We sell novelty toys online and want an infrared remote control tarantula toy for children of six and up.
Each one goes out as a single parcel. Our returns are mostly snapped limbs, stuck wheels and flat cells.

1. Volume is 100,000 a year. Factory cost should stay under 6 US dollars, without handset and cells.
2. It should look like a black, hairy tarantula with fangs and feelers. All eight legs must visibly move as it travels, and the eyes glow while it is on.
3. The leg span should be at least 200 mm. Nothing may exceed 250 mm across, 220 mm long and 70 mm high, and it should weigh under 250 g with cells.
4. It obeys our existing handset, which sends forward, left, right and spin-on-the-spot on a 38 kHz infrared carrier. It must respond at 5 m from any side, with the handset anywhere from floor level to 0.7 m up.
5. It should travel at 0.25 m/s or more on hard indoor floors and pass over 2 mm floor joints.
6. It runs on three AAA cells (IEC LR03, at most 10.5 x 44.5 mm), which we already stock: 4.5 V, 2.3 W in normal running, one hour of play. Left idle, it switches itself off within three minutes.
7. A child holding a wheel or leg still must not damage it.
8. It must take a hand pressing 100 N on top of the front body, 10 N upward at a toe, 30 N on the switch, and a 70 N tug on a fang or feeler.
9. The cells can be reached only with a tool, and the fastener must stay with its cover. A cell put in backwards must do no harm.
10. It arrives assembled and survives a 0.8 m drop in its parcel.
11. Our returns desk must be able to open it and change a circuit board or motor with one ordinary screwdriver.

---

**What children and parcels do to it**

I budget 205 g, so the toy weighs 2.0 N. Driving it is easy; surviving a child is harder. The third leg's toe lies 93 mm from its pivot, so 10 N there puts 930 N mm on that pivot, through a root that must fit a hole in the body. A 100 N hand is fifty times the toy's weight, and it goes through two small axles.

**Legs that act, wheels that carry**

Legs that really walk would each need a lift as well as a swing. A toe about 95 mm from its pivot, swung 6 degrees each way, steps 20 mm. Two sets pushing in turn would have to make 250 / (2 x 20) = 6 cycles a second, with a lift in every one. So the toy rides on two hidden 22 mm wheels and a tail roller 82 mm behind them, and the legs only sweep above the floor.

One motor would need a separate steering drive. Two motors, one per wheel, give forward, left, right and spin. A third motor for the legs would work, but the cost aim rules it out: each wheel carries an eccentric that sweeps the four legs on its side.

**Forty to one, 11 mm above the floor**

A small brushed motor gives 0.4 mN m at 10,000 rpm. Three spur stages of 8:28, 8:28 and 8:26 teeth make 39.8:1, so the wheel turns at 251 rpm and the toy runs at 0.29 m/s. At 70% efficiency each wheel gets 0.4 x 39.8 x 0.7 = 11 mN m.

The hardest duty is the spin, when the roller skids sideways. If it carries a quarter of the weight at a friction of 0.3, that takes 0.5 x 0.3 x 82 = 12 mN m about the middle of the axle. With the wheels 19 mm off centre, that is 3.5 mN m per wheel, plus about 1 for the legs. A worm at 35% efficiency would give only 5.6 and leave little spare. Grip also suffices: 1.5 N x 0.6 x 19 = 17 mN m.

Two spur stages would need a gear of about 50 teeth on the axle. At module 0.5 its radius is over 12 mm, and the axle is only 11 mm up. The 26-tooth gear fits, in a sump that clears the floor by 2.8 mm.

Two motors 18.6 mm long do not fit end to end in a gearbox 27.6 mm wide. The right train is therefore the left one turned half round, with one motor ahead of the axle and one behind, and both trains share the same parts. Gears are moulded acetal on steel pins and shafts, in a closed ABS case that keeps out fluff.

**Sweeping eight legs from two wheels**

The eccentric has a 0.95 mm throw and works in the fork of an acetal slide bar. At a 9 mm lever that swings the legs 6 degrees each way. The bar drives legs one and three inboard of their pivots and two and four outboard, so neighbours move against each other.

A child will hold a leg while the wheel turns. With a rigid bar, the wheel's 35 mN m peak would push at least 35 / 0.95 = 37 N into the linkage. The fork's prongs are slender instead: they give about 2 mm at 10 N, by which time the leg's tail has met a fixed stop at 8 degrees. If a motor draws more than 0.42 A for 0.5 s, the board switches it off for 3 s.

**Leg roots and posts**

Jointed knees would add parts that break, so each leg is one ABS moulding, a ribbed channel open underneath. The root is deepened where it leaves the body. For the third leg I estimate a section modulus of 28 mm³ there, so 10 N x 85 mm / 28 = 30 MPa, against a yield of about 40. The margin is thin, because a thicker root needs a larger hole in the shell.

Each leg turns on a 3.6 mm post moulded on the gearbox cover, with its tip held in a screwed retainer. The posts are too slim to take the whole moment alone, so ribs and pillars of the shells stand 0.15 mm away and back them up.

**Skin, hair and mouth**

Two ABS shells meet 22 mm above the floor. At 100,000 a year moulds pay, and hair cut as grooves up to 0.36 mm deep costs nothing per toy; flocking would add an operation and could shed. Fangs and feelers are 90 Shore A TPE, so they bend. One 2 mm steel pin runs through both fangs behind a bulkhead. At the pin a fang has about 24 mm² left: 70 / 24 = 2.9 MPa. Each feeler ends in an eye round a spigot, clamped between the shells: 70 N over 22 mm² is 3.2 MPa.

**Hearing the handset from any side**

A receiver facing forward would be deaf behind. Mine looks up from inside the abdomen into a tinted polycarbonate window. A cone in the window's top turns level light down onto the lens from all round.

**Cells, board and wires**

The cells lie flat and crosswise in the belly, which keeps the abdomen low. Ribs 0.5 mm proud of each plus contact keep a reversed cell's flat end off it, and the board has a polarity guard. The door has two hooks and one screw, which a push-on washer keeps in the door.

The board sits above the cells, with keyed plugs. Motor leads from the front run back in a trough between the retainers; the eyes' leads hang in clips under the crown, clear of the linkage.

**Building and opening it**

Contacts, roller and button drop into the chassis from inside. The gearbox is filled from above, shut, lowered in and screwed from below. Slide bars, legs, retainers and board follow. The upper shell is plugged in while it lies behind the chassis, then closed with six screws.

All 21 screws are 2.3 mm with a cross recess. The board is eight screws away. A motor is sixteen, because the legs stand on the gearbox; that is the price of driving them from the wheels.

**Check against the brief**

- Cost: not costed; parts, moulds and assembly must be priced against the 6 dollars before release. Shared motors, one-piece legs, common gear parts and moulded hair serve it.
- Looks and glowing eyes: met. Moving legs: met going forward and in a spin; missed in a turn on one wheel, when the other wheel's four legs stand still. Before release the controller must be made to keep the inner wheel creeping in a turn, so that its legs sweep too; the turn gets wider, and the slowest sure creep has to be found by test.
- Size: met. About 227 mm across and 199 mm long with legs at their worst angles, 60.3 mm high; the limits are 250, 220 and 70 mm, and the span must reach 200.
- Mass: 205 g by estimate; to be weighed.
- Commands: met in layout. The 5 m range is to be tested; I expect about 6 m. The test must go all round, with the handset on the floor and 0.7 m up, where its light comes in 7 degrees above level.
- Speed: 0.29 m/s at the motor's rated point, met by calculation with fresh cells; it falls as they run down, so the end of the hour is to be tested. At 1.1 V a cell, which a draw of 0.5 A brings about within the hour, I expect only about 0.29 x 3.3 / 4.5 = 0.21 m/s, a miss. Before release the gear train needs a lower ratio, to be worked out against the spin's torque and the running time. The model has neither this change nor the inner wheel's creep in a turn yet: its gear train is still 39.8:1.
- 2 mm joints: the sump clears by 2.8 mm. The toes sag with play to an estimated 2.5 mm; to be tested.
- Power: 4.5 V x 0.5 A = 2.3 W, met by calculation. One hour needs 0.5 Ah, near what AAA cells give at that current; to be tested.
- Idle switch-off: met, two minutes against three.
- Held wheel or leg: current limit and sprung fork provided; to be tested.
- 100 N on the front body: it presses 9 mm ahead of the axle, so the front toes touch and take about 9 N between them. At 50 N per wheel the 2 mm axle sees 50 x 6.6 / 0.785 = 420 MPa, which 23MnB4 carries only if quenched and tempered: as in an 8.8 bolt, it then yields at about 640 MPa. The model names no heat treatment yet, so the axle's drawing must call for it. The shells and the gearbox are to be tested.
- 10 N at a toe: 30 MPa by estimate, more at notches, with permanent bending from about 13 N. That is leg three; the toes of legs two and four lie 102 and 101 mm from their pivots, so those roots must be worked out too. To be tested.
- 30 N on the switch: it passes through the button into the tact switch and board; to be tested.
- 70 N tug: 2.9 and 3.2 MPa by calculation, without the peaks at pin and eye; the TPE grade's strength must be set against them, and the tug is to be tested.
- Tool-only cell access, kept screw, reversed cell: met. The largest cell fits: 10.5 mm in a height of 10.7, and 44.5 mm plus its spring in 49.2.
- Parcel drop: to be tested. A fall onto one leg is the weak case, so the packing must hold the body and leave the toes free.
- One screwdriver: met, though a motor change is slow.

design.py (build123d, millimetres) builds the pieces and their assembly, and ends with product, the parts list, where each made piece names the folder of its shop programs. Its other words: bodies: what moves as one, the first standing still; joins: how the copies of a body hold; joints: a tree, each at 0 in the pose drawn; stops: copies that meet at the end of a range; loops: pins that close a linkage; couples: gears, screws, belts and cables; followers: pushed along until they touch; rolls: how it runs on the floor; cables: drawn only; order: each copy with the way it comes from, and how far; show: about six seconds of the product at work; along: threaded on before the wire is fixed; yearly: how many are made in a year; spec: the ratings, loads, sizes and flows of such a product; turn: leaves its place by turning; drives: what moves each axis. Part 1 of 3:

FILE: design.py
"""Infrared toy tarantula: two driven wheels under the front body, and eight legs that the wheels' eccentrics sweep."""
import functools
import itertools
import math
import random

from build123d import *
from build123d.topology import SkipClean

# The spider looks along -y; its left side is +x. Sizes are those of the left side.

SIDES = {1: "left", -1: "right"}

# ---- Body
SEAM, BELLY, WALL = 22, 5.3, 1.7  # heights of the shells' joint and of the belly
FLOOR = BELLY + 1.5
DRAFT = 0.7
# Each dome: half outline at the seam from front to back, y of its crown, height over the seam, fullness (2 is an ellipse).
HEAD = ([(0, -34), (10, -33.3), (18, -30.7), (24.5, -25), (29, -17), (31.2, -9), (31.7, -1), (30.5, 7), (28, 15), (25.2, 21), (19.5, 28.4), (10.5, 33.8), (0, 35.5)], 1, 30.3, 2.05)
ABDOMEN = ([(0, 21.5), (10.5, 23.4), (19.5, 28.6), (24.3, 33.6), (30, 42), (34.6, 52.5), (37, 66), (35.6, 78.5), (29.6, 90), (20.3, 98.5), (10, 103.2), (0, 104.7)], 68, 37, 2.2)
# The chassis's outline at the seam and where it meets the flat belly (x, y, x, y)
HULL_FRONT = [(0, -34, 0, -20), (10, -33.3, 7.5, -19.6), (18, -30.7, 13, -17.6), (24.5, -25, 17, -13.8), (29, -17, 20.3, -9), (31.2, -9, 22.8, -4), (31.7, -1, 24, 1.5),
              (30.5, 7, 24.4, 7.5), (28, 15, 24, 14), (25.2, 21, 22, 20.5), (19.5, 28.5, 17, 28.5)]
HULL_BACK = [(19.5, 28.5, 17, 28.5), (24.3, 33.6, 21.5, 35), (30, 42, 26.8, 43.3), (34.6, 52.5, 30.2, 53.5), (37, 66, 31.5, 66), (35.6, 78.5, 30.5, 77.5), (29.6, 90, 25.3, 87.5),
             (20.3, 98.5, 17.5, 95), (10, 103.2, 8.7, 99.3), (0, 104.7, 0, 100.6)]
TAIL_Y, TAIL_TIP, TAIL_R = 103.5, 107.3, 4.6
FANG_X, FANG_SOCKET, PALP_SOCKET = 7.4, (12.2, 10.5, 4.8), (8.8, 9.5, 4.2)  # sockets: width, height over and under the seam
PALP_GATE = (20.8, -28.3, -74)  # x, y and heading of the palp's socket
RIM_W, RIM_H = 0.9, 0.7
EYE_X, EYE_Y, EYE_Z, EYE_D = 3.8, -25.8, 37.5, 4  # the LEDs' flanges seat at EYE_Y
SMALL_EYES, SMALL_EYE_Z, WART = ((1.7, -25.2), (5, -24.9)), 41.6, (-28.8, 33.7, 2.4)  # the wart under the eyes: y, z, radius
WINDOW_Y, WINDOW_D, WINDOW_TOP = 69, 6, 60.3
RECEIVER, RECEIVER_TOP, RECEIVER_PITCH, LENS_R = (6.4, 7.4, 3), 54.4, 2.54, 2.1  # VS1838B: body, height of its face, leads
RECEIVER_LEADS = {"output": RECEIVER_PITCH, "ground": 0, "supply": -RECEIVER_PITCH}  # x of its pins 1 to 3, with the lens up and the leads aft
WINDOW_SEAT, WINDOW_PIT = RECEIVER_TOP + 1, (2.6, 2.3)  # radius and depth of the cone that mirrors a level beam down
LEAD_CLIPS = [(10, 44.5), (46, 47.5)]  # y and lower end of the forks that hold the eyes' leads under the crown
HAIR_DEEP, HAIR_LEAST, HAIR_WIDE, HAIR_PITCH = 0.36, 0.14, 0.9, 1.6  # a leg is smooth along its widest line, where no hair would leave the mould

# ---- Legs: post (x, y), then the spine's joints (x, y, z): neck, collar, knee, shin, ankle, toe tip. The toes are drawn 1 to 2 mm high, as their play lets them sink so far
LEGS = {
    1: ((20.3, -12), [(27.3, -17.1, 22.5), (35.8, -24.2, 24), (51.5, -36.9, 41), (58.6, -57.2, 31.3), (58, -74.6, 17.1), (54, -87.2, 6.6)]),
    2: ((15, -1), [(29.9, -2.6, 22.5), (40.9, -4.2, 24), (63.7, -11.5, 40), (81.4, -28.9, 29.6), (92.6, -43.9, 16.1), (101.3, -55.7, 5.9)]),
    3: ((20.3, 10), [(27.6, 11.1, 22.5), (37.9, 13.4, 24.5), (60.4, 17.8, 42.6), (82.2, 13.4, 29.1), (98, 6.4, 15.4), (113, -0.3, 6)]),
    4: ((11.5, 19.2), [(21.4, 23.4, 22.5), (31.4, 29.3, 24), (50.5, 42.8, 40.6), (65.2, 60.6, 29.3), (74.7, 78.2, 14.9), (82.7, 90.7, 6.1)]),
}
# Rows of each segment: share of its length, half width, half height, lift off the straight line.
# The steps between segments stand upright, so that the leg leaves its mould
SEGMENTS = [
    [(0, 4.1, 7.8, 0), (0.25, 4.3, 7.8, -0.3), (0.5, 4.7, 8.1, -0.5), (0.75, 5.2, 8.6, -0.4), (1, 5.5, 9.3, 0)],  # collar
    [(0, 5, 8.4, 0), (0.22, 5.7, 8.9, 0), (0.45, 6.1, 9.3, 0.5), (0.66, 6.3, 9.4, 1.3), (0.84, 6.6, 9.2, 1.6), (1, 6.8, 8.7, 0)],  # thigh
    [(0, 6.3, 8, 0), (0.25, 6.4, 8, 1.8), (0.5, 6.6, 8, 2.1), (0.75, 6.5, 8, 1.4), (1, 6.7, 8.4, 0)],  # shin
    [(0, 5.6, 7.2, 0), (0.25, 5.7, 7.2, 0.2), (0.5, 5.7, 7.1, 0.3), (0.75, 5.6, 6.9, 0.1), (1, 5.5, 6.8, 0)],  # lower shin
    [(0, 4.6, 5.8, 0), (0.3, 5, 5.7, -0.4), (0.62, 4.5, 4.8, -0.7), (0.88, 2.9, 2.9, -0.5), (1, 0.8, 0.8, -0.5)],  # toe
]
OVAL = [(0.83, -0.82), (0.94, -0.42), (1, 0), (0.91, 0.4), (0.72, 0.75), (0.39, 0.94), (0, 1)]  # half of a leg's section
TOE_TIP = [(0.42, -0.9), (0.86, -0.5)]  # the sole narrows at the tip
LEG_WALL, LEG_RIB = 1.7, 1.3  # legs are ribbed channels, open underneath
LEG_GATES, GATE_UP, GATE_DOWN = {1: (12.6, -0.1), 2: (13.8, -0.2), 3: (11.8, -0.1), 4: (16.2, 1.6)}, 10.2, 8  # the legs' openings in the shells: width and shift aft; heights
GATE_RELIEF = (30, 36, 13.2, 30)  # a cone about each third post bevels the opening's inner edge clear of the leg's root: from z, to z, diameter, angle
# Palp: rows (x, y, z, radius) of its four segments. Fang: rows (y, z, half width, half depth).
PALP = [[(20.3, -24.8, 23.4, 3.1), (21.5, -28.7, 24.1, 3.4), (22.9, -33, 25.3, 3.7), (24.2, -37.6, 26.7, 3.8)],
        [(24.2, -37.6, 26.7, 4.4), (24.9, -41.3, 27.7, 4), (25.4, -45, 28.1, 3.9), (25.5, -48.3, 27.2, 3.9), (25.2, -50.6, 25, 4.3)],
        [(25.2, -50.6, 25, 3.7), (24.3, -52, 22.2, 3.8), (22.9, -52.7, 19.3, 3.7)],
        [(22.9, -52.7, 19.3, 3.1), (21.7, -53, 17, 3.1), (20.3, -53.1, 14.9, 2.7), (19.1, -53.1, 13.5, 2), (18.4, -53.1, 12.8, 0.9)]]
FANG = [(-29.5, 26, 4.6, 3.9), (-31.6, 25.9, 4.8, 4), (-34.3, 24.8, 4.8, 4), (-37, 22, 4.1, 3.7), (-38.8, 18.5, 3, 2.8), (-39.8, 15.2, 2, 1.9), (-40.2, 13, 1.3, 1.2), (-40.3, 12.1, 0.6, 0.6)]
# Palps and fangs are of 90 Shore A. Both shells close on the fangs' oval tangs, and one steel pin through the two lies behind this bulkhead
FANG_Z, FANG_NECK, FANG_END, BULKHEAD, BULKHEAD_X, FANG_PIN = FANG[0][1], (3.2, 3.6), -23.3, (-29.3, -27.8), 13.4, (2, 24)
FANG_PIN_Y = BULKHEAD[1] + FANG_PIN[0] / 2 + 0.1
PALP_TANG, PALP_EYE, PALP_RING, PALP_SQUEEZE, PALP_BOSS = (20.6, 25.6), 4.5, 8.6, 0.3, 5.6  # each palp's eye sits on a spigot and is squeezed between the shells

# ---- Screws: 2.3 mm tapping screws
SCREW_D, PILOT, SCREW_HOLE, BOSS_D, WELL_D, WELL_BORE = 2.3, 1.85, 2.5, 5, 7.6, 5
PALP_SCREW, ABDOMEN_SCREWS, WELL_TOP = (18.4, -22), [(19.5, 39), (22.4, 87.3)], 25
SCREW_LONG, SHELL_SCREW_LONG = 8, 12  # each goes 2.2 diameters or more into its boss
SHELL_SCREWS = [(*PALP_SCREW, PALP_TANG[0] - 1.2, PALP_TANG[1]), *((x, y, WELL_TOP - 2.5, WELL_TOP - 1) for x, y in ABDOMEN_SCREWS)]  # x, y, head's seat, boss's end

# ---- Drive: the right gear train is the left one turned about the middle of the axle
AXLE_Y, AXLE_D, WHEEL_D, RIM_D, TYRE_W, TRACK = 10, 2, 22, 17, 4, 38
TYRE_STRETCH, AXLE_PLAY, PIN_PLAY = 0.025, 0.1, 0.1
PRESS = 0.03  # axles and motor shafts are drawn plain; their knurls stand 0.05 proud all round and cut into these bores
AXLE_Z, WHEEL_X = WHEEL_D / 2, (TRACK - TYRE_W) / 2
MODULE, PINION_TEETH, GEAR_TEETH, OUTPUT_TEETH, BACKLASH = 0.5, 8, 28, 26, 0.08  # the backlash comes off the wheels' teeth
# Profile shift, tip radius and root radius. The contact ratio is 1.29, and 1.13 or more with all play taken up.
TOOTH = {PINION_TEETH: (0.5, 2.68, 1.6), GEAR_TEETH: (-0.5, 7.3, 6.2), OUTPUT_TEETH: (-0.3, 6.9, 5.8)}
SPAN, OUTPUT_SPAN = (MODULE * ((PINION_TEETH + count) / 2 + TOOTH[PINION_TEETH][0] + TOOTH[count][0]) for count in (GEAR_TEETH, OUTPUT_TEETH))
CASE_Z, CASE_X, CASE_WALL, PIN_D = 15.7, 13.8, 1.2, 1.5  # the gearbox parts at the height of the motors and gear pins
SECOND_Y = AXLE_Y - math.sqrt(OUTPUT_SPAN ** 2 - (CASE_Z - AXLE_Z) ** 2)
FIRST_Y = SECOND_Y - SPAN
MOTOR_Y = FIRST_Y - SPAN
MOTOR_D, MOTOR_FLATS, MOTOR_LONG, MOTOR_FACE, MOTOR_BOSS, MOTOR_SHAFT = 15.5, 12, 18.6, 6.9, 4, 1.5  # size 030 can
MOTOR_TAG_X, MOTOR_TAG_Z, MOTOR_TAG_OUT = -10.2, 2.2, 8.6  # the tags lie in a notch at the parting, so that a motor goes in with its leads on
CASE_END = AXLE_Y - MOTOR_Y + MOTOR_FLATS / 2 + 0.2 + CASE_WALL  # from the axle to the gearbox's end
PINION_X, FIRST_X, SECOND_X, OUTPUT_X = (8.5, 12.1), (5.8, 8.8, 10.8), (3.2, 6.3, 8.3), (3.2, 3.6, 5.6, 6)  # where the gears' faces lie
FIRST_PIN, SECOND_PIN, PIN_END_ROOM, LEAD_IN = (4.3, 8), (2.1, 10), 0.3, 0.35  # the pins: where they start, and their length
SHAFT_END, AXLE_END = PINION_X[1] - 0.8, WHEEL_X + TYRE_W - 1  # pinion and wheel are pressed on to the ends of their blind bores
AXLE_HEAD, JOURNAL_D, GEAR_SEAT_D, AXLE_RIB, BEARING_X = (0.15, 1.05, 4), 3, 2.4, (1.2, 3), 11
BEARINGS = [(*AXLE_RIB, JOURNAL_D), (BEARING_X, CASE_X, AXLE_D)]  # from x, to x, the axle's diameter
SUMP_R, SUMP_X = 7.2, 6.4
CLOSE_SCREW, MOUNT_SCREW, MOUNT_SEAT, MOUNT_TOP = (0, -1.8), (-7.5, -3), 8.7, 10.2  # the gearbox is shut from above, and screwed to the chassis from below

# ---- Leg linkage
DECK, BAR, TANG, RETAINER = (23.6, 24.9), (25, 26.7), (26.9, 34.4), (34.55, 36.25)  # heights of the gearbox's roof with its two wings, and of the layers on it
THROW, ECCENTRIC_D, LEVER, PLAY = 0.95, 6.4, 9, 0.15  # the legs swing 6 degrees each way
STOP = 8  # degrees at which a forced leg's tail meets a boss or rib of the gearbox; neighbours would touch at 8.8
STROKE = {1: 0.9, -1: 0.25}
POST_D, HUB_D, SHOULDER_D = 3.6, 8.6, {1: 6.2, 2: 5.2, 3: 6.2, 4: 5.2}
# A leg's root is 7.5 high at the hub. Its top falls from a crest to the throat under the shell's edge, and its heel deepens it to the neck's full height.
# From the post: the heel's corners (how far, z), the crest, and the fuller throats of legs 3 and 4 with their upper outline (half width, z)
HEEL = {1: [(2, TANG[0]), (4.9, 24.1)], 2: [(6.4, TANG[0])], 3: [(2, TANG[0]), (3.9, 25.2)], 4: [(5.6, TANG[0]), (8.5, 23.5)]}
CREST, HEEL_Z = {1: 3.1, 2: 9, 3: 2.9, 4: 5.9}, 16.3
THROAT = {3: (4.9, [(4.05, 27.6), (3.3, 30.2), (1.7, 31.5)]), 4: (8, [(5.1, 28.6), (3.8, 30.5), (1.5, 31.6)])}
FLARE, SLOT_ROOF = {1: 0, 2: 0, 3: 0, 4: 1.1}, {1: 30.5, 2: 32, 3: 30.5, 4: 30.5}  # how far a root swells to each side at crest and throat; the top of the slot under it
SHOULDER_ROOM = 0.25  # the heels of legs 1 and 3 reach round their posts' shoulders, so far off
TAIL_X, TAIL_W, STOP_BOSS, STOP_RIB = {1: 6.2, 2: 6.2, 3: 6.2, 4: 4.5}, 3, 4.8, (2.6, 3)  # the legs' inner ends; the stop ribs' thickness and height
BAR_PIN_D, BAR_PIN_TOP, FINGER_W, LEVER_D = 3.2, 28.6, 2.2, 6.3
# The fork's tapered prongs give 2 mm at 10 N and 2% strain, by when a forced leg is on its stop
FORK_X, FORK_W, FORK_PLAY, FORK_END = (14.1, 16.7), (2.3, 1.1), 0.1, AXLE_Z - THROW - 1.2
BAR_ROOM = 1.45  # how far the slots let a slide bar go each way
BAR_X = (TAIL_X[2] + STOP_BOSS / 2 + 0.1, LEGS[1][0][0] - SHOULDER_D[1] / 2 - 0.1)  # it runs between the retainer's bosses, and leg 1's shoulder and the gusset
GUSSET_W, GUSSET_X = 2.8, 15.5  # the third leg's post stands on a gusset between the fork's prongs; its upper half lies in a notch of the bar
BAR_NOTCH = [(x, AXLE_Y + way * (GUSSET_W / 2 + BAR_ROOM)) for x, way in ((BAR_X[1], -1), (GUSSET_X - 0.1, -1), (GUSSET_X - 0.1, 1), (BAR_X[1], 1))]
BAR_OUTLINE = [(BAR_X[0], -14.4), (BAR_X[1], -14.4), (BAR_X[1], -7.2), (19.6, -6), (20.3, 0.6), (19.6, 4), (BAR_X[1], 5.2), *BAR_NOTCH,
               (BAR_X[1], 19.4), (15.7, 22.3), (14.3, 22.3), (14.3, 15), (10.5, 14), (BAR_X[0], 12)]
WING_OUTLINE = [(12, -17.5), (15.5, -15.6), (22, -15.4), (24, -12), (23.2, -9), (21.2, -7), (21.2, 5), (23.7, 7), (23.7, 11.8), (21.2, 14), (18.5, 17.5), (15.2, 25), (12, 25)]
RETAINER_OUTLINE = [(0.15, -15.8), (22.4, -15.8), (24.2, -11.5), (24.2, 6.5), (23.1, 11.7), (19.8, 17), (14, 23), (8, 26.8), (1.8, 26.8), (1.8, 20), (0.15, 19)]
TROUGH = (2.6, -14, 19, 39)  # the retainers' inner ribs keep the motor leads in the middle: half gap, from y, to y, top
PILLARS, BACKING = [(21.3, -12.4), (17.5, -3.6)], 0.15  # pillars, a fin and gussets of the shells back up each post across this gap
RIB, WAIST_RIB_X = 1.4, 15  # two girders in the chassis bridge the waist

# ---- Abdomen: three AAA cells (IEC LR03), tail roller, button and board
CELL_D, CELL_LONG, CELL_PITCH, CELL_Z, BAY_Y = 10.3, 44.3, 10.9, 12.5, 63.5
BAY_X, BAY_HALF, BAY_ROOF, BAY_WALL, REBATE = 25.1, 16.5, 17.9, 1.4, 1.2
PLATE_T, PLATE_W, PLATE_END, BARB, PLATE_PRESS = 0.5, 5.2, CELL_Z - 3.3, 0.2, 0.09
PLATE_HEAD, PLATE_PAD, TAG_W, TAG_TOP = 7.6, BAY_ROOF + 3, 3.4, 25.8  # a contact's head is pressed into a pad on the bay's roof
PLATE_X, GUARD = BAY_X - PLATE_T, 0.5  # ribs stand so far proud of each plus contact, and keep a reversed cell off it
SPRING_D, SPRING_WIRE, SPRING_FREE = 5.2, 0.5, 7.5
SPRING_FITTED = 2 * PLATE_X - CELL_LONG
CELLS = [(-1, BAY_Y - CELL_PITCH), (1, BAY_Y), (-1, BAY_Y + CELL_PITCH)]  # the side of each cell's spring, and its y
DOOR_TAB_X, DOOR_TAB_W, DOOR_SCREW, EAR_D, EAR_TOP = 14, 6, (-13, 85), 7.6, 8.7
KEEPER_D, KEEPER_T, DOOR_BOSS = 4.5, 0.5, EAR_TOP + 5.7  # the washer rides with the door's screw in a pocket that is deeper than the screw's grip
ROLLER_Y, ROLLER_D, ROLLER_W, ROLLER_PIN = 92, 12, 6, (2, 12)
ROLLER_WELL, CAP, CAP_SCREW = (ROLLER_W / 2 + 0.2, ROLLER_D / 2 + 0.6), (14, 15.5), (8.7, 94.5)  # the roller goes in from inside, under a screwed cap
BUTTON, BUTTON_D, BUTTON_SEAT, BUTTON_GAP, SWITCH_TRAVEL, BUTTON_DISH = (13, 88), 5.6, 11, 0.4, 0.25, 8
BUTTON_TRAVEL = BUTTON_GAP + SWITCH_TRAVEL
BOARD_X, BOARD_Y, BOARD_Z, BOARD_T = 18, (54, 94), 26.4, 1.2
BOARD_SCREWS, BOARD_POSTS = [(14, 77), (-14, 66)], [(14, 64), (-14, 77)]
SWITCH_BODY, SWITCH_HIGH = 3.5, 5
HEADERS = {"left motor": (-11, 58.5, 2), "eyes": (0, 58.5, 3), "right motor": (11, 58.5, 2), "supply": (-11, 89.5, 2), "receiver": (0, 89.5, 3)}  # JST PH: x, y, ways
HEADER_PITCH, HEADER_HIGH, PLUG_HIGH = 2, 6, 8


# ---------------------------------------------------------------- plain features
def lean(height, angle=DRAFT):
    return abs(height) * math.tan(math.radians(angle))


def post(x, y, z0, z1, d, angle=DRAFT):
    """A round boss or core pin, d across at z0, that narrows toward z1 (widens, if the angle is negative)."""
    plane = Plane((x, y, z0), z_dir=(0, 0, z1 - z0))
    return Solid.make_cone(d / 2, d / 2 - lean(z1 - z0, angle), abs(z1 - z0), plane) if angle else Solid.make_cylinder(d / 2, abs(z1 - z0), plane)


def pilot(x, y, mouth, bottom):
    """A cored hole for a tapping screw."""
    return post(x, y, mouth, bottom, PILOT + 0.05, 0.55)


def slab(x0, x1, y0, y1, z0, z1, angle=DRAFT, corner=0.0):
    """A rib or pocket, at size at z0, that narrows toward z1 (widens, if the angle is negative)."""
    centre, size = ((x0 + x1) / 2, (y0 + y1) / 2), (abs(x1 - x0), abs(y1 - y0))
    with BuildPart() as block:
        with BuildSketch(Plane((*centre, z0))):
            RectangleRounded(*size, corner) if corner else Rectangle(*size)
        extrude(amount=z1 - z0, taper=angle) if z1 > z0 else extrude(amount=z0 - z1, dir=(0, 0, -1), taper=angle)
    return block.part.solid()


def rod(x0, x1, y, z, d):
    """A cylinder along x."""
    return Solid.make_cylinder(d / 2, abs(x1 - x0), Plane((min(x0, x1), y, z), z_dir=(1, 0, 0)))


def peg(x, y0, y1, z, half_x, half_z):
    """An oval cylinder along y."""
    plane = Plane((x, y0, z), x_dir=(0, 0, 1), z_dir=(0, 1, 0))
    return Solid.extrude(Face(Wire([Edge.make_ellipse(half_z, half_x, plane) if half_x != half_z else Edge.make_circle(half_x, plane)])), (0, y1 - y0, 0))


def both(*solids):
    """The left side's solids and their mirror images."""
    return [*solids, *(s.mirror(Plane.YZ) for s in solids)]


HALF_TURN = Pos(0, 2 * AXLE_Y) * Rot(Z=180)


def both_trains(*solids):
    """The left gear train's solids and the right one's."""
    return [*solids, *(HALF_TURN * s for s in solids)]


def heading_of(a, b):
    return math.degrees(math.atan2(b[1] - a[1], b[0] - a[0]))


def inset(points, by):
    """A closed anticlockwise outline, moved inward."""
    path = [points[-1], *points, points[0]]
    ways = [(b - a).normalized() + (c - b).normalized() for a, b, c in zip(path, path[1:], path[2:])]
    return [p + Vector(-w.Y, w.X).normalized() * by for p, w in zip(points, ways)]


# ---------------------------------------------------------------- the body's skin
@functools.cache
def dome(which, under=0.0):
    """The head's (0) or the abdomen's (1) dome, so far under the skin. Inner ones reach past the seam."""
    half, crown, height, full = (HEAD, ABDOMEN)[which]
    outline = inset([Vector(x, y) for x, y in half] + [Vector(-x, y) for x, y in half[-2:0:-1]], under)
    start = len(half) - 1 if which == 0 else 0  # the outline closes inside the other dome
    outline, centre, wires = outline[start:] + outline[:start], Vector(0, crown), []
    for turn in (0, 11, 22, 33, 44, 55, 66, 77, 87):
        rise = math.sin(math.radians(turn))
        size = (1 - rise ** full) ** (1 / full) * (1 - 0.05 * rise * (1 - rise))
        z = SEAM + rise * (height - under) - (0.2 * under * (1 - rise) if under > 0 else 0)
        wires.append(Wire([Edge.make_spline([centre + (p - centre) * size + Vector(0, 0, z) for p in outline], periodic=True)]))
    return Solid.make_loft(wires)


@functools.cache
def hull(under=0.0):
    """The chassis's body, so far under the skin. Inner ones reach past the seam."""
    front = [(-a, b, -c, d) for a, b, c, d in HULL_FRONT[:0:-1]] + HULL_FRONT
    back = HULL_BACK + [(-a, b, -c, d) for a, b, c, d in HULL_BACK[-2::-1]]
    rows, split = front + back[1:-1], len(front)
    top, low = inset([Vector(r[0], r[1]) for r in rows], under), inset([Vector(r[2], r[3]) for r in rows], under * 0.5)
    z0, z1, wires = SEAM + 0.2 * max(under, 0), BELLY + under * (FLOOR - BELLY) / WALL, []
    paces = [list(itertools.accumulate((math.dist(a, b) for a, b in zip(half, half[1:])), initial=0)) for half in (front, back)]
    for turn in (6, 18, 30, 42, 54, 65, 74):
        share = lambda f: (f(math.radians(turn)) - f(math.radians(6))) / (f(math.radians(74)) - f(math.radians(6)))
        ring = [a + (b - a) * share(math.cos) + Vector(0, 0, z0 + (z1 - z0) * share(math.sin)) for a, b in zip(top, low)]
        wires.append(Wire([Edge.make_spline(ring[:split], parameters=paces[0]), Edge.make_spline(ring[split - 1:] + ring[:1], parameters=paces[1])]))
    return Solid.make_loft(wires)


def arch(x, y, heading, width, height, inward, outward):
    """An arched opening that stands on the seam (hangs from it, if the height is negative)."""
    way, r = math.copysign(1, height), width / 2
    crown = r * 0.95 if height > 0 else min(abs(height) - 1, 20 / abs(height))
    spring, top = height - way * crown, r - lean(abs(height) - crown, 2)
    curve = [(top * math.cos(math.radians(a)), spring + way * crown * math.sin(math.radians(a))) for a in range(0, 181, 30)]
    feet = [(r + lean(1, 2), -way), (-r - lean(1, 2), -way)]
    outline = Wire([Edge.make_line(feet[0], curve[0]), Edge.make_spline(curve, [(-0.04, way), (-0.04, -way)], scale=False), Edge.make_line(curve[-1], feet[1]), Edge.make_line(feet[1], feet[0])])
    out = Vector(1, 0).rotate(Axis.Z, heading)
    return Solid.extrude(Plane(Vector(x, y, SEAM) - out * inward, x_dir=(-out.Y, out.X, 0), z_dir=out) * Face(outline), out * (inward + outward))


def sockets(side, more=0.0):
    """The fangs' and palps' openings over (side 1) or under (-1) the seam; with more, their rims."""
    places = (((FANG_X, -32, -90), FANG_SOCKET, 4.2), (PALP_GATE, PALP_SOCKET, 4.6))
    return both(*(arch(*at, size[0] + 2 * more, side * (size[1 if side > 0 else 2] + more), deep, 4) for at, size, deep in places))


def rims(side):
    """The raised rims round the sockets."""
    skin, inner = (dome(0, -RIM_H), dome(0, WALL / 2)) if side > 0 else (hull(-RIM_H), hull(WALL / 2))
    return [s for rim in sockets(side, RIM_W) for s in (rim & skin).cut(inner).solids()]


def leg_gates(side, more=0.0):
    """The legs' openings over (side 1) or under (-1) the seam."""
    height = side * ((GATE_UP if side > 0 else GATE_DOWN) + more)
    places = [(Vector(spine[0][:2]), heading_of(*spine[:2]), *LEG_GATES[n]) for n, (_, spine) in LEGS.items()]
    return both(*(arch(*tuple(neck + Vector(0, shift).rotate(Axis.Z, heading))[:2], heading, width + 2 * more, height, 3, 11) for neck, heading, width, shift in places))


def tail(side):
    """The point at the abdomen's end: the half over (side 1) or under (-1) the seam."""
    rows = [(TAIL_Y - 0.5, TAIL_R), (TAIL_TIP - 2.4, TAIL_R * 0.68), (TAIL_TIP - 0.8, TAIL_R * 0.36), (TAIL_TIP, 0.7)]
    arcs = [Edge.make_three_point_arc((r, y, SEAM), (0, y, SEAM + side * r * 0.95), (-r, y, SEAM)) for y, r in rows]
    return Solid.make_loft([Wire([arc, Edge.make_line(arc @ 1, arc @ 0)]) for arc in arcs])


def eye_bores(y0, y1, d):
    return both(peg(EYE_X, y0, y1, EYE_Z, d / 2, d / 2))


# ---------------------------------------------------------------- hair
def groove(normal, along, pull=1, margin=0.05, flattest=80):
    """A hair's depth, and the ways from its keel up its two flanks. On a steep face one flank is laid back, and the groove is shallower, so that it draws upward (pull 1) or downward (-1); rubber needs neither (0)."""
    side, ways, deep = normal.cross(along), [], HAIR_DEEP
    for sign in (1, -1):
        tilts = [math.radians(a) for a in range(48, flattest + 1, 2)]
        tilt = next((t for t in tilts if not pull or pull * (normal * math.sin(t) - side * (sign * math.cos(t))).Z > margin), None)
        if tilt is None:
            return None
        ways.append(normal + side * (sign * math.tan(tilt)))
        deep = min(deep, max(0.9 * HAIR_WIDE / math.tan(tilt), HAIR_LEAST))
    return deep, ways


def dome_hair(which, free):
    """Cutters for the hair on a dome: straight V-grooves that run out of the curved skin at both ends. They lie lengthwise on the crown and slant down the steep sides."""
    skin, dice, taken, cutters = dome(which).faces().sort_by(SortBy.AREA)[-1], random.Random(which), {}, []
    cell = lambda p, shift=0: tuple(math.floor((v - shift) / HAIR_PITCH / 2) for v in p)
    crowded = lambda p, pitch: any(math.dist(p, q) < pitch for i, j, k in [cell(p, HAIR_PITCH)] for c in range(8) for q in taken.get((i + c % 2, j + c // 2 % 2, k + c // 4), ()))
    for ring in range(26):
        count = 260 - 9 * ring
        for k in range(count):
            u, v = (k + dice.random()) / count, 0.07 + 0.035 * (ring + dice.random())
            at = skin.position_at(u, v)
            if crowded(tuple(at), 0.7 * HAIR_PITCH) or not free(*at):
                continue
            normal = skin.normal_at(u, v)
            uphill = (Vector(0, 0, 1) - normal * normal.Z).normalized()
            across = normal.cross(uphill)
            flow = Vector(at.X * 0.012 * (at.Y < (HEAD, ABDOMEN)[which][1]), 1, 0)
            climb = flow.dot(uphill)
            slant = math.atan2(flow.dot(across), climb + math.copysign(1.5 * (1 - normal.Z) ** 2, climb + 0.45)) + dice.uniform(-0.04, 0.04)
            cheek = which == 0 and at.Y < -10 and at.Z < SMALL_EYE_Z  # here the hair is short and stands upright
            along = uphill if cheek else uphill * math.cos(slant) + across * math.sin(slant)
            if not (shape := groove(normal, along)):
                continue
            deep = shape[0] * dice.uniform(0.7, 1) * (0.4 if cheek else 1)
            reach, pitch = math.sqrt(2 * (26 if cheek else 36) * deep), HAIR_PITCH * (0.7 if cheek else 1)
            line = [tuple(at + along * (reach * i / 5)) for i in range(-4, 5)]
            if not any(crowded(p, pitch) for p in line) and all(free(*p) for p in line) and free(*(at + along * reach)) and free(*(at - along * reach)) and not any(inside_dome(1 - which, *(at + along * (reach * end)), 0.8) for end in (-1.4, 1.4)):
                for p in line:
                    taken.setdefault(cell(p), []).append(p)
                keel = at - normal * deep - along * reach * 1.4
                cutters.append(Solid.extrude(Face(Wire.make_polygon([keel, *(keel + way * (deep + 0.06) for way in shape[1])])), along * reach * 2.8))
    return cutters


def inside_dome(which, x, y, z, more):
    half, crown, height, full = (HEAD, ABDOMEN)[which]
    length = half[-1][1] - crown if y > crown else crown - half[0][1]
    return math.hypot(x / (max(p[0] for p in half) + more), (y - crown) / (length + more)) ** full + abs((z - SEAM) / (height + more)) ** full < 1


def hairy_head(x, y, z):
    """Where the head has hair: clear of the openings and their rims, the eyes and the crease."""
    eyes = y < -18 and abs(x) < EYE_X + 3.4 and z < SMALL_EYE_Z + 2
    openings = [(FANG_X, -32, -90, FANG_SOCKET[0] / 2 + RIM_W, FANG_SOCKET[1] + RIM_W), (*PALP_GATE, PALP_SOCKET[0] / 2 + RIM_W, PALP_SOCKET[1] + RIM_W),
                *((*spine[0][:2], heading_of(*spine[:2]), LEG_GATES[n][0] / 2 + abs(LEG_GATES[n][1]), GATE_UP) for n, (_, spine) in LEGS.items())]
    for a, b, heading, half, high in openings:
        dx, dy, cos, sin = abs(x) - a, y - b, math.cos(math.radians(heading)), math.sin(math.radians(heading))
        if dx * cos + dy * sin > -10 and math.hypot(dy * cos - dx * sin, max(z - (SEAM + high - half), 0)) < half + 0.6:
            return False
    return z > SEAM + 3 and not eyes and not inside_dome(1, x, y, z, 0.8)


def hairy_abdomen(x, y, z):
    """Where the abdomen has hair: clear of the seam, the crease, the window and the tail."""
    tail_point = y > TAIL_Y - 4 and abs(x) < TAIL_R + 1 and z < SEAM + TAIL_R + 2
    return z > SEAM + 1.5 and math.hypot(x, y - WINDOW_Y) > WINDOW_D / 2 + 1.2 and not inside_dome(0, x, y, z, 0.8) and not tail_point


def limb_hair(limb, lanes, spans, seed, rigid=True):
    """Cutters for the hair along a lofted limb: pointed grooves in staggered lanes. Lanes are shares of its girth, spans of its length. A rigid limb has only those whose four facets all draw."""
    skin, dice, cutters = limb.faces().sort_by(SortBy.AREA)[-1], random.Random(seed), []
    for i, u in enumerate(lanes):
        stagger = (-1) ** i * dice.uniform(0.22, 0.42) * (spans[1] - spans[0])
        ends = [spans[0] + dice.uniform(0, 0.05), *(v + stagger for v in spans[1:-1]), spans[-1] - dice.uniform(0, 0.05)]
        for v0, v1 in zip(ends, ends[1:]):
            drift, middle = dice.uniform(-0.005, 0.005), (v0 + v1) / 2
            for share in (1, 0.85, 0.7, 0.55, 0.4):  # hairs are shorter where the skin curves more
                half = share * (middle - v0 - 0.01)
                marks = [(u - drift, middle - half), (u, middle), (u + drift, middle + half)]
                (a, m, b), (na, normal, nb) = [skin.position_at(*p) for p in marks], [skin.normal_at(*p) for p in marks]
                if (bulge := (m - (a + b) / 2).dot(normal)) < 0.3:
                    break
            along = (b - a - normal * (b - a).dot(normal)).normalized()
            pull, sides = math.copysign(rigid, normal.Z), [(0, 2, 3), (0, 4, 2), (1, 3, 2), (1, 2, 4), (0, 3, 4), (1, 4, 3)]
            for deep, ways in filter(None, (groove(normal, along, pull, margin, 88) for margin in (0.02, 0.05, 0.08, 0.12))):
                keel, high = m - normal * deep, deep + abs(bulge) + 0.15
                points = [a + na * 0.05, b + nb * 0.05, keel, *(keel + way * high for way in ways)]
                facets = [(points[j] - points[i]).cross(points[k] - points[i]).normalized() for i, j, k in sides[:4]]
                if not pull or all(pull * facet.Z * math.copysign(1, facet.dot(normal)) > lean(1, 1) for facet in facets):
                    cutters.append(Solid(Shell([Face(Wire.make_polygon([points[k] for k in side])) for side in sides])))
                    break
    return cutters


def spread(first, last, count):
    return [first + (last - first) * i / (count - 1) for i in range(count)]


# ---------------------------------------------------------------- shells
def shell_bosses():
    """The screws' bosses, and the gussets that back up the retainers over the legs' posts."""
    return both(*(post(x, y, end, SEAM + 24, PALP_BOSS if (x, y) == PALP_SCREW else BOSS_D, -DRAFT) for x, y, _, end in SHELL_SCREWS),
                *(slab(max(x - 2.5, 11), 33, y - 0.65, y + 0.65, RETAINER[1] + BACKING, SEAM + 26, -DRAFT) for (x, y), _ in LEGS.values()))


def fang_necks():
    return both(peg(FANG_X, BULKHEAD[0] - 0.3, BULKHEAD[1] + 1, FANG_Z, *FANG_NECK))


def make_upper_shell():
    crown, (wide, long, thick) = SEAM + ABDOMEN[2], RECEIVER
    half, front, back, mouth = wide / 2 + 0.1, WINDOW_Y - long / 2 - 0.1, WINDOW_Y + long / 2 + 0.1, RECEIVER_TOP - thick + 0.6
    with BuildPart() as shell:
        add([dome(0), dome(1)])
        add([*rims(1), tail(1), *both(*(Pos(x, y, SMALL_EYE_Z) * Rot(X=50, Y=90) * Solid.make_sphere(1.1) for x, y in SMALL_EYES)), Pos(0, *WART[:2]) * Rot(X=50, Y=90) * Solid.make_sphere(WART[2])])
        add([dome(0, WALL), dome(1, WALL), *sockets(1), *leg_gates(1), *both(post(*LEGS[3][0], *GATE_RELIEF))], mode=Mode.SUBTRACT)
        # Inside: bosses and gussets, the fangs' bulkhead with the eyes' pad, the leads' clips, and the receiver's socket, which is open behind for its leads
        inner = dome(0, WALL / 2).fuse(dome(1, WALL / 2))
        bulkhead = slab(-BULKHEAD_X, BULKHEAD_X, *BULKHEAD, FANG_Z, SEAM + 22, -DRAFT).fuse(slab(-7.2, 7.2, -33, EYE_Y - 0.2, EYE_Z - 3, SEAM + 21, -DRAFT), slab(-0.6, 0.6, -34, BULKHEAD[0] + 0.5, FANG_Z, EYE_Z, -DRAFT))
        socket = slab(-half - 1.3, half + 1.3, front - 1.3, back + 1.3, mouth, crown, -DRAFT)
        clips = [clip for y, end in LEAD_CLIPS for clip in both(slab(0.9, 2.4, y - 1.2, y + 1.2, end, crown, -DRAFT))]
        add([feature & inner for feature in (*shell_bosses(), bulkhead, socket, *clips)])
        add([*both(*(pilot(x, y, end, seat + SHELL_SCREW_LONG + 2) for x, y, seat, end in SHELL_SCREWS)), *fang_necks(),
             *eye_bores(-36, EYE_Y, EYE_D + 0.2), *eye_bores(EYE_Y, EYE_Y + 5, EYE_D + 0.7),
             slab(-half, half, front, back, WINDOW_SEAT, mouth - 1, -DRAFT), slab(0.2 - half, half - 0.2, WINDOW_Y, back + 2, RECEIVER_TOP - 0.5, mouth - 1, -DRAFT),
             post(0, WINDOW_Y, WINDOW_SEAT - 1, crown + 1, WINDOW_D + 0.15, -DRAFT)], mode=Mode.SUBTRACT)
        with SkipClean():
            add([*dome_hair(0, hairy_head), *dome_hair(1, hairy_abdomen)], mode=Mode.SUBTRACT, clean=False)
    return shell.part


def contact_places():
    """Side, y and kind of the four battery contacts."""
    return [(1, BAY_Y - CELL_PITCH, "end"), (-1, BAY_Y - CELL_PITCH / 2, "bridge"), (1, BAY_Y + CELL_PITCH / 2, "bridge"), (-1, BAY_Y + CELL_PITCH, "end")]


def at_end(side, solid):
    """A feature of the bay's left end, at that side's end."""
    return solid if side > 0 else solid.mirror(Plane.YZ)


def plus_guard(y):
    """A wedge on the bay's end wall: it leads the cell's pip up onto the plus contact."""
    face, half = PLATE_X - GUARD, PLATE_W / 2 + 1.3
    rows = [(BAY_X + 0.15, FLOOR, half), (PLATE_X - 0.1, PLATE_END, half + 0.05), (face + 0.04, PLATE_END + 1.5, half + 0.08), (face - 0.06, BAY_ROOF + 0.5, half + 0.2)]
    return Solid.make_loft([Wire.make_polygon([(x, y - w, z), (BAY_X + 1, y - w, z), (BAY_X + 1, y + w, z), (x, y + w, z)]) for x, z, w in rows], ruled=True)


def contact_windows():
    """The contacts drop through these from inside, with their springs and leads on: a window for each spring or plus strip."""
    half = PLATE_W / 2 + 0.1
    return [window for side, y in CELLS for window in (at_end(side, slab(PLATE_X - SPRING_FREE - 0.3, BAY_X, y - half, y + half, BAY_ROOF - 0.2, PLATE_PAD + 1, -DRAFT)),
                                                       at_end(-side, slab(PLATE_X - 1.5, BAY_X, y - half, y + half, PLATE_END, PLATE_PAD + 1, -DRAFT)))]


def polarity_marks():
    """A plus and a minus, sunk into the bay's roof over each cell."""
    bar = lambda x, y, long, wide: slab(x - long / 2, x + long / 2, y - wide / 2, y + wide / 2, BAY_ROOF - 0.1, BAY_ROOF + 0.3, 0)
    return [mark for side, y in CELLS for mark in (bar(side * 9, y, 1, 4), bar(-side * 9, y, 4, 1).fuse(bar(-side * 9, y, 1, 4)))]


def underside_pockets():
    """What the chassis has sunk into its belly: battery bay, door recess, the door screw's pocket and the screw wells"""
    y0, y1, mouth = BAY_Y - BAY_HALF, BAY_Y + BAY_HALF, BAY_X + 0.15
    bay = slab(-BAY_X, BAY_X, y0, y1, BAY_ROOF, 0, -DRAFT).cut(*(slab(-15, 15, y - 0.6, y + 0.6, BAY_ROOF + 1, CELL_Z + 2.6) for y in (BAY_Y - CELL_PITCH / 2, BAY_Y + CELL_PITCH / 2)),
                                                               *(at_end(-side, plus_guard(y)) for side, y in CELLS))
    door = [slab(-mouth, mouth, y0 - REBATE, y1 + REBATE, FLOOR, 0, -DRAFT), slab(DOOR_SCREW[0] - 3.2, DOOR_SCREW[0] + 3.2, y1, DOOR_SCREW[1], FLOOR, 0, -DRAFT),
            post(*DOOR_SCREW, EAR_TOP, 0, EAR_D + 0.5, -DRAFT), post(*DOOR_SCREW, DOOR_BOSS, EAR_TOP - 1, KEEPER_D + 0.4, -DRAFT), pilot(*DOOR_SCREW, DOOR_BOSS - 0.1, DOOR_BOSS + 6)]
    return [bay.fuse(*door, *polarity_marks()), *both(*(post(x, y, seat, 0, WELL_BORE, -DRAFT) for x, y, seat, _ in SHELL_SCREWS)), *both_trains(post(*MOUNT_SCREW, MOUNT_SEAT, 0, WELL_BORE, -DRAFT))]


def tab_windows():
    """The door's tabs hook over the floor through these."""
    return both(slab(DOOR_TAB_X - DOOR_TAB_W / 2 - 0.3, DOOR_TAB_X + DOOR_TAB_W / 2 + 0.3, BAY_Y - BAY_HALF - 4, BAY_Y - BAY_HALF + 0.6, FLOOR, BAY_ROOF + 2, -DRAFT))


def roller_room():
    """The well for the tail roller, and the slots that lead its pin down to two closed cradles."""
    (wide, long), r, end = ROLLER_WELL, ROLLER_PIN[0] / 2 + 0.03, ROLLER_PIN[1] / 2 + 0.2
    return slab(-wide, wide, ROLLER_Y - long, ROLLER_Y + long, 3, CAP[0] + 1, -DRAFT).fuse(rod(-end, end, ROLLER_Y, ROLLER_D / 2, 2 * r), slab(-end, end, ROLLER_Y - r - 0.01, ROLLER_Y + r + 0.01, ROLLER_D / 2, CAP[0] + 1, -DRAFT))


def waist_ribs():
    """A girder on each side: outside the wheel, across behind it, then beside the gearbox to a screw well, which webs tie to the side wall and the battery box. A fin on it backs up the third leg's post"""
    (x, y), half, start, step, outside, sill = ABDOMEN_SCREWS[0], RIB / 2, AXLE_Y + 9.6, AXLE_Y + 11.8, WHEEL_X + TYRE_W + 0.9, SEAM - GATE_DOWN + 1.5
    rib = lambda x0, x1, y0, y1, top: slab(x0, x1, y0, y1, top, BELLY, -DRAFT)
    return both(rib(WAIST_RIB_X - half, WAIST_RIB_X + half, start, y - 2.4, DECK[0] - BACKING), rib(WAIST_RIB_X, x, y - 2.5 - RIB, y - 2.5, SEAM - 0.5),
                rib(WAIST_RIB_X, 26, step, step + 2 * RIB, sill), rib(outside, outside + 1.5 * RIB, -8, step + RIB, sill), rib(x + 3, 31, y - half, y + half, SEAM - 0.5),
                rib(x - half, x + half, y + 3, BAY_Y - BAY_HALF - 0.7, BAY_ROOF), rib(outside + 0.1, outside + 1.7, AXLE_Y - 3.2, AXLE_Y + 2.2, DECK[0] - BACKING))

def make_chassis():
    y0, y1, roof, (wide, long), pin = BAY_Y - BAY_HALF, BAY_Y + BAY_HALF, BAY_ROOF + BAY_WALL, ROLLER_WELL, ROLLER_PIN[1] / 2
    with BuildPart() as chassis:
        add(hull())
        add([*rims(-1), tail(-1), rod(-pin - 1.5, pin + 1.5, ROLLER_Y, ROLLER_D / 2, ROLLER_PIN[0] + 2.6)])
        add([hull(WALL), *sockets(-1), *leg_gates(-1)], mode=Mode.SUBTRACT)
        # Inside: battery box, screw wells, bulkhead, roller well, button sleeve, pillars under the legs' posts, girders, and bosses for board and roller cap
        standing = [slab(-BAY_X - BAY_WALL, BAY_X + BAY_WALL, y0 - BAY_WALL, y1 + BAY_WALL, roof, BELLY, -DRAFT, 1),
                    slab(-BAY_X - 2, BAY_X + 2, y0 - REBATE - BAY_WALL, y1 + REBATE + BAY_WALL, FLOOR + 1.3, BELLY, -DRAFT, 1),
                    slab(-BULKHEAD_X, BULKHEAD_X, *BULKHEAD, FANG_Z, BELLY, -DRAFT), slab(-0.6, 0.6, -34, BULKHEAD[0] + 0.5, SEAM - 0.5, BELLY, -DRAFT),
                    slab(-wide - 1.4, wide + 1.4, ROLLER_Y - long - 1.4, ROLLER_Y + long + 1.4, CAP[0], BELLY, -DRAFT, 1),
                    *both(post(*PALP_SCREW, PALP_TANG[0], BELLY, WELL_D, -DRAFT), *(post(x, y, WELL_TOP, BELLY, WELL_D, -DRAFT) for x, y in ABDOMEN_SCREWS),
                          slab(FANG_PIN[1] / 2 + 0.3, BULKHEAD_X - 0.05, BULKHEAD[1] - 0.5, FANG_PIN_Y + 1.2, FANG_Z + 1, BELLY, -DRAFT).cut(slab(0, 20, -40, BULKHEAD[1] + 0.2, FANG_Z, 40, 0)),
                          slab(32.6, 38, 65.4, 66.6, SEAM - 0.5, BELLY, -DRAFT), *(post(*at, DECK[0] - BACKING, BELLY, 3, -DRAFT) for at in PILLARS)), *waist_ribs()]
        add(standing[0].fuse(*standing[1:]).cut(slab(-50, 50, -50, 120, 0, SEAM - 0.1, 0).cut(hull(WALL / 2))).solids())
        add([slab(-pin - 1.6, pin + 1.6, ROLLER_Y - 2.4, ROLLER_Y + 2.4, CAP[0], FLOOR - 0.5, -DRAFT), post(*BUTTON, BUTTON_SEAT, FLOOR - 0.5, BUTTON_D + 2.5, -DRAFT),
             post(*DOOR_SCREW, EAR_TOP + 1.3, FLOOR - 0.5, EAR_D + 3, -DRAFT), post(*DOOR_SCREW, DOOR_BOSS + 1.3, EAR_TOP, KEEPER_D + 3, -DRAFT), post(*DOOR_SCREW, DOOR_BOSS + 7.2, DOOR_BOSS, BOSS_D, -DRAFT),
             *both(post(*PALP_SCREW, PALP_TANG[0] - 0.5, PALP_TANG[1], PALP_EYE), slab(32.7, 35, 65.45, 66.55, SEAM - 1, SEAM + 1.5), post(*CAP_SCREW, CAP[0], FLOOR - 0.5, BOSS_D, -DRAFT),
                   slab(PLATE_X - 1.3, BAY_X + BAY_WALL - 0.1, y0 + 0.5, y1 - 0.5, PLATE_PAD, roof - 0.5, -DRAFT)),
             *both_trains(post(*MOUNT_SCREW, MOUNT_TOP, FLOOR - 0.5, WELL_D, -DRAFT)),
             *(post(x, y, BOARD_Z, roof - 0.5, BOSS_D, -DRAFT) for x, y in BOARD_SCREWS), *(post(x, y, BOARD_Z, roof - 0.5, 2.6, -DRAFT) for x, y in BOARD_POSTS)])
        add([*underside_pockets(), *tab_windows(), *contact_windows(), roller_room(), *fang_necks(),
             post(*BUTTON, BUTTON_SEAT + 1, 0, BUTTON_D + 0.25, -DRAFT), post(*BUTTON, BELLY - 0.1, BELLY + 1.2, BUTTON_DISH + 0.2, 45),
             *both(*(post(x, y, seat - 1, end + 1, SCREW_HOLE, -DRAFT) for x, y, seat, end in SHELL_SCREWS), *(post(x, y, WELL_TOP - 1, WELL_TOP + 1, BOSS_D + 0.25, -DRAFT) for x, y in ABDOMEN_SCREWS),
                   slab(WHEEL_X - 0.6, WHEEL_X + TYRE_W + 0.6, AXLE_Y - AXLE_Z - 0.5, AXLE_Y + AXLE_Z + 0.5, 0, AXLE_Z + 3, -DRAFT, 0.8),
                   rod(CASE_X, WHEEL_X, AXLE_Y, AXLE_Z, ECCENTRIC_D + 2 * THROW + 1), pilot(*CAP_SCREW, CAP[0], FLOOR + 0.1)),
             slab(-SUMP_X - 1.4, SUMP_X + 1.4, AXLE_Y - 7.4, AXLE_Y + 7.4, 0, FLOOR + 1, 0),
             *both_trains(post(*MOUNT_SCREW, MOUNT_SEAT - 1, MOUNT_TOP + 1, SCREW_HOLE, 0)), *(pilot(x, y, BOARD_Z, BAY_ROOF + 1) for x, y in BOARD_SCREWS),
             *(at_end(end, slab(PLATE_X - 0.05, BAY_X + 0.1, y - PLATE_HEAD / 2, y + PLATE_HEAD / 2, BAY_ROOF + 0.2, PLATE_PAD + 1, 0)) for _, y in CELLS for end in SIDES)], mode=Mode.SUBTRACT)
    return chassis.part


def make_roller_cap():
    """Shuts the tail roller's well; its two tongues bear on the pin"""
    (wide, long), (x, y) = ROLLER_WELL, CAP_SCREW
    with BuildPart() as cap:
        with BuildSketch(Plane.XY.offset(CAP[0])):
            with Locations((0, ROLLER_Y)):
                RectangleRounded(2 * wide + 2.8, 2 * long + 2.8, 1)
            with Locations((0, y - 1)):
                RectangleRounded(2 * x + BOSS_D, BOSS_D + 2, BOSS_D / 2)
            with Locations((x, y), (-x, y)):
                Circle(SCREW_HOLE / 2, mode=Mode.SUBTRACT)
        extrude(amount=CAP[1] - CAP[0])
        add(both(slab(wide + 0.1, ROLLER_PIN[1] / 2 + 0.1, ROLLER_Y - ROLLER_PIN[0] / 2, ROLLER_Y + ROLLER_PIN[0] / 2, CAP[0], (ROLLER_D + ROLLER_PIN[0]) / 2)))
    return cap.part


def make_battery_door():
    """Two tabs hook over the floor in front; one screw, kept in the door by a washer, holds the ear behind"""
    y0, y1 = BAY_Y - BAY_HALF - REBATE + 0.2, BAY_Y + BAY_HALF + REBATE - 0.2
    with BuildPart() as door:
        with BuildSketch(Plane.XY.offset(BELLY)):
            with Locations((0, BAY_Y)):
                RectangleRounded(2 * BAY_X - 0.1, y1 - y0, 0.6)
        extrude(amount=FLOOR - BELLY)
        add([post(*DOOR_SCREW, BELLY, EAR_TOP, EAR_D + 0.05), *both(slab(7, 8.2, y0 + 3, y1 - 3, FLOOR, CELL_Z - 5.3, 0)),
             slab(DOOR_SCREW[0] - 3, DOOR_SCREW[0] + 3, y1 - 1, DOOR_SCREW[1], BELLY, FLOOR, 0)])
        with BuildSketch(Plane.YZ.offset(DOOR_TAB_X - DOOR_TAB_W / 2)):
            Polygon((y0 - 1.9, FLOOR + 0.35), (y0, FLOOR + 0.2), (y0, FLOOR - 0.5), (y0 + 2.6, FLOOR - 0.5), (y0 + 2.2, FLOOR + 1.4), (y0 - 1.9, FLOOR + 1.4), align=None)
        tab = extrude(amount=DOOR_TAB_W)
        mirror(tab, Plane.YZ)
        add([post(*DOOR_SCREW, EAR_TOP - 1.3, 0, WELL_BORE, -DRAFT), post(*DOOR_SCREW, 0, EAR_TOP + 1, SCREW_HOLE, 0)], mode=Mode.SUBTRACT)
    return door.part


def make_window():
    """Tinted light guide over the infrared receiver. A level beam enters its rim, and the polished cone mirrors it down onto the lens."""
    r, (pit, deep) = WINDOW_D / 2, WINDOW_PIT
    with BuildPart() as window:
        with BuildSketch(Plane.XY.offset(RECEIVER_TOP)):
            RectangleRounded(*RECEIVER[:2], 0.6)
        extrude(amount=WINDOW_SEAT - RECEIVER_TOP)
        with BuildSketch(Plane.XZ):
            Polygon((0, WINDOW_SEAT), (r + 0.02, WINDOW_SEAT), (r - 0.03, WINDOW_TOP), (pit, WINDOW_TOP), (0.2, WINDOW_TOP - deep), (0, WINDOW_TOP - deep), align=None)
        revolve(axis=Axis.Z)
        add(post(0, 0, RECEIVER_TOP, RECEIVER_TOP + LENS_R + 0.1, 2 * LENS_R + 0.15, 6), mode=Mode.SUBTRACT)
    return window.part


def make_button():
    """On/off button, sunk in a dish in the belly"""
    top, face = BOARD_Z - SWITCH_HIGH - BUTTON_GAP, BELLY + 0.2
    with BuildPart() as button:
        with BuildSketch(Plane.XZ):
            Polygon((0, face), (BUTTON_D / 2 - 0.5, face), (BUTTON_D / 2 - 0.1, face + 0.4), (BUTTON_D / 2, BUTTON_SEAT), (BUTTON_D / 2 + 1, BUTTON_SEAT),
                    (BUTTON_D / 2 + 1, BUTTON_SEAT + 1.2), (2.5, BUTTON_SEAT + 1.2), (2.4, top), (1.3, top), (1.13, face + 1.6), (0, face + 1.6), align=None)
        revolve(axis=Axis.Z)
    return button.part


# ---------------------------------------------------------------- legs, palps and fangs
def leg_heading(n):
    """A leg's own origin is on its post, with x toward the toe: this far from +x at mid stroke."""
    return heading_of(LEGS[n][0], LEGS[n][1][-1])


def lever_side(n):
    """Legs 1 and 3 are driven inboard of their posts and legs 2 and 4 outboard, so that neighbours swing against each other."""
    return -1 if n % 2 else 1


def leg_station(n, k, t):
    """Plane, half width and half height of leg n's segment k, at the share t of its length."""
    pivot, spine = LEGS[n]
    joints = [(Vector(p) - Vector(pivot)).rotate(Axis.Z, -leg_heading(n)) for p in spine]
    runs = [heading_of(tuple(a), tuple(b)) for a, b in zip(joints, joints[1:])]
    mitres = [heading_of((0, 0), tuple(joints[0])), runs[0], *((a + b) / 2 for a, b in zip(runs[1:], runs[2:])), runs[-1]]
    a, b = next((a, b) for a, b in zip(SEGMENTS[k], SEGMENTS[k][1:]) if t <= b[0])
    _, wide, high, lift = (p + (q - p) * (t - a[0]) / (b[0] - a[0]) for p, q in zip(a, b))
    heading = mitres[k] + (mitres[k + 1] - mitres[k]) * t
    out = Vector(1, 0).rotate(Axis.Z, heading)
    tilt = lean(1, 2) if (k, t) == (0, 0) else 0  # draft on the neck's end
    return Plane(joints[k] + (joints[k + 1] - joints[k]) * t + Vector(0, 0, lift), x_dir=(-out.Y, out.X, 0), z_dir=out + Vector(0, 0, tilt)), wide, high


def leg_oval(k, t):
    blend = t ** 3 if k == len(SEGMENTS) - 1 else 0
    return [(u + (a - u) * blend, v + (b - v) * blend) for (u, v), (a, b) in zip(OVAL, TOE_TIP)] + OVAL[len(TOE_TIP):]


def leg_section(n, k, t):
    (plane, wide, high), half = leg_station(n, k, t), leg_oval(k, t)
    points = [plane.from_local_coords((u * wide, v * high)) for u, v in half + [(-u, v) for u, v in half[-2::-1]]]
    return Wire([Edge.make_spline(points, parameters=list(range(len(points)))), Edge.make_line(points[-1], points[0])])


def leg_channel(n, k):
    """The pocket under one segment; a rib stays at each joint."""
    length = math.dist(*(p[:2] for p in LEGS[n][1][k:k + 2]))
    first, last = (LEG_RIB if k == 0 else LEG_RIB / 2) / length, 0.75 if k == 4 else 1 - LEG_RIB / 2 / length
    wires = []
    for t, draft in zip(spread(first, last, 5), (-1, 0, 0, 0, 1)):
        plane, wide, high = leg_station(n, k, t)
        plane = Plane(plane.origin, x_dir=plane.x_dir, z_dir=plane.z_dir + Vector(0, 0, lean(1, draft)))
        half, top = wide * leg_oval(k, t)[0][0] - 0.85, high - LEG_WALL * 1.25
        flank = [(half + lean(high + 3, 1.2), -high - 3), (half, -0.15 * top)]
        crown = [flank[1], (0.9 * half, 0.42 * top), (0.55 * half, 0.86 * top), (0, top)]
        at = lambda points: [plane.from_local_coords(p) for p in points]
        left, right = at(flank), at([(-u, v) for u, v in flank])
        vault = Edge.make_spline(at(crown + [(-u, v) for u, v in crown[-2::-1]]), [(left[1] - left[0]).normalized(), (right[0] - right[1]).normalized()], scale=False)
        wires.append(Wire([Edge.make_line(*left), vault, Edge.make_line(*right[::-1]), Edge.make_line(right[0], left[0])]))
    return Solid.make_loft(wires)


def leg_segment(n, k):
    return Solid.make_loft([leg_section(n, k, row[0]) for row in SEGMENTS[k]])


def root_heading(n):
    return heading_of(LEGS[n][0], LEGS[n][1][0])


def root_length(n):
    return math.dist(LEGS[n][0], LEGS[n][1][0][:2])


def root_section(n, along, half):
    """A section of a leg's root, so far from the post toward the neck. Half lists (half width, z), or (half width, z, further along), from bottom to top."""
    points = [Vector(along + sum(more), way * wide, z) for way in (1, -1) for wide, z, *more in half[::way]]
    return Wire.make_polygon([p.rotate(Axis.Z, root_heading(n) - leg_heading(n)) for p in points])


def under_root(n):
    """All that lies under a leg's root: it is flat over the slide bar, then its heel slopes down to the neck."""
    end = root_length(n) - 0.2
    return Solid.make_loft([root_section(n, along, [(70, -20), (70, z)]) for along, z in ((-70, TANG[0]), *HEEL[n], (end, HEEL_Z - 0.1))], ruled=True)


def inboard(n, far):
    """A point so far inboard of leg n's post, in the leg's own frame."""
    return Vector(-far, 0).rotate(Axis.Z, -leg_heading(n))


def tail_length(n):
    return LEGS[n][0][0] - TAIL_X[n]


def leg_tang(n):
    """The root inside the body: the hub, a strap and heel that run into the neck, and a tail with a foot, which is also the lever of legs 1 and 3"""
    neck, level, top, half, tip = root_length(n), LEGS[n][1][0][2], TANG[1], HUB_D / 2 - (0.05 if lever_side(n) > 0 else 0.4), inboard(n, tail_length(n))
    square = lambda more: [(3.3, HEEL_Z), (half + more, level), (half + more - 0.1, top - 4 - more), (half - 0.5, top - 1.8), (half - 1.8, top - 0.1)]
    arched = lambda more: [(3.3 + more, HEEL_Z - more), (4.15 + more, level), (3.95 + more, 26), (3.05 + more, 28.7 + more), (1.2, 30.5 + more)]
    throat, outline = THROAT.get(n, (CREST[n] + 3.1, arched(0)[2:]))
    rows = [(0, square(0)), (CREST[n], square(FLARE[n])), (throat, [arched(0)[0], arched(FLARE[n])[1], *outline]), (neck + 0.1, arched(0)), (neck + 1.2, arched(-0.4))]
    with BuildPart() as tang:
        with BuildSketch(Plane.XY.offset(TANG[0])):
            SlotCenterPoint(tip / 2, tip, TAIL_W)
            if lever_side(n) < 0:
                SlotCenterPoint(inboard(n, LEVER / 2 + 0.5), inboard(n, LEVER), LEVER_D)
        extrude(amount=top - TANG[0], taper=DRAFT)
        with BuildSketch(Plane.XZ):
            Polygon((0, TANG[0]), (HUB_D / 2, TANG[0]), (HUB_D / 2 - 0.1, top - 1), (HUB_D / 2 - 0.9, top), (0, top), align=None)
        revolve(axis=Axis.Z)
        add([Solid.make_loft([root_section(n, *row) for row in rows], ruled=True).cut(under_root(n)), post(tip.X, tip.Y, TANG[0], DECK[1] + 0.05, TAIL_W - 0.2)])
    return tang.part


def pin_radius(n):
    """How far from its post the slide bar drives a leg. Legs 2 and 4 are driven along their roots, so that all swing equally far."""
    return LEVER if lever_side(n) < 0 else LEVER * math.cos(math.radians(root_heading(n)))
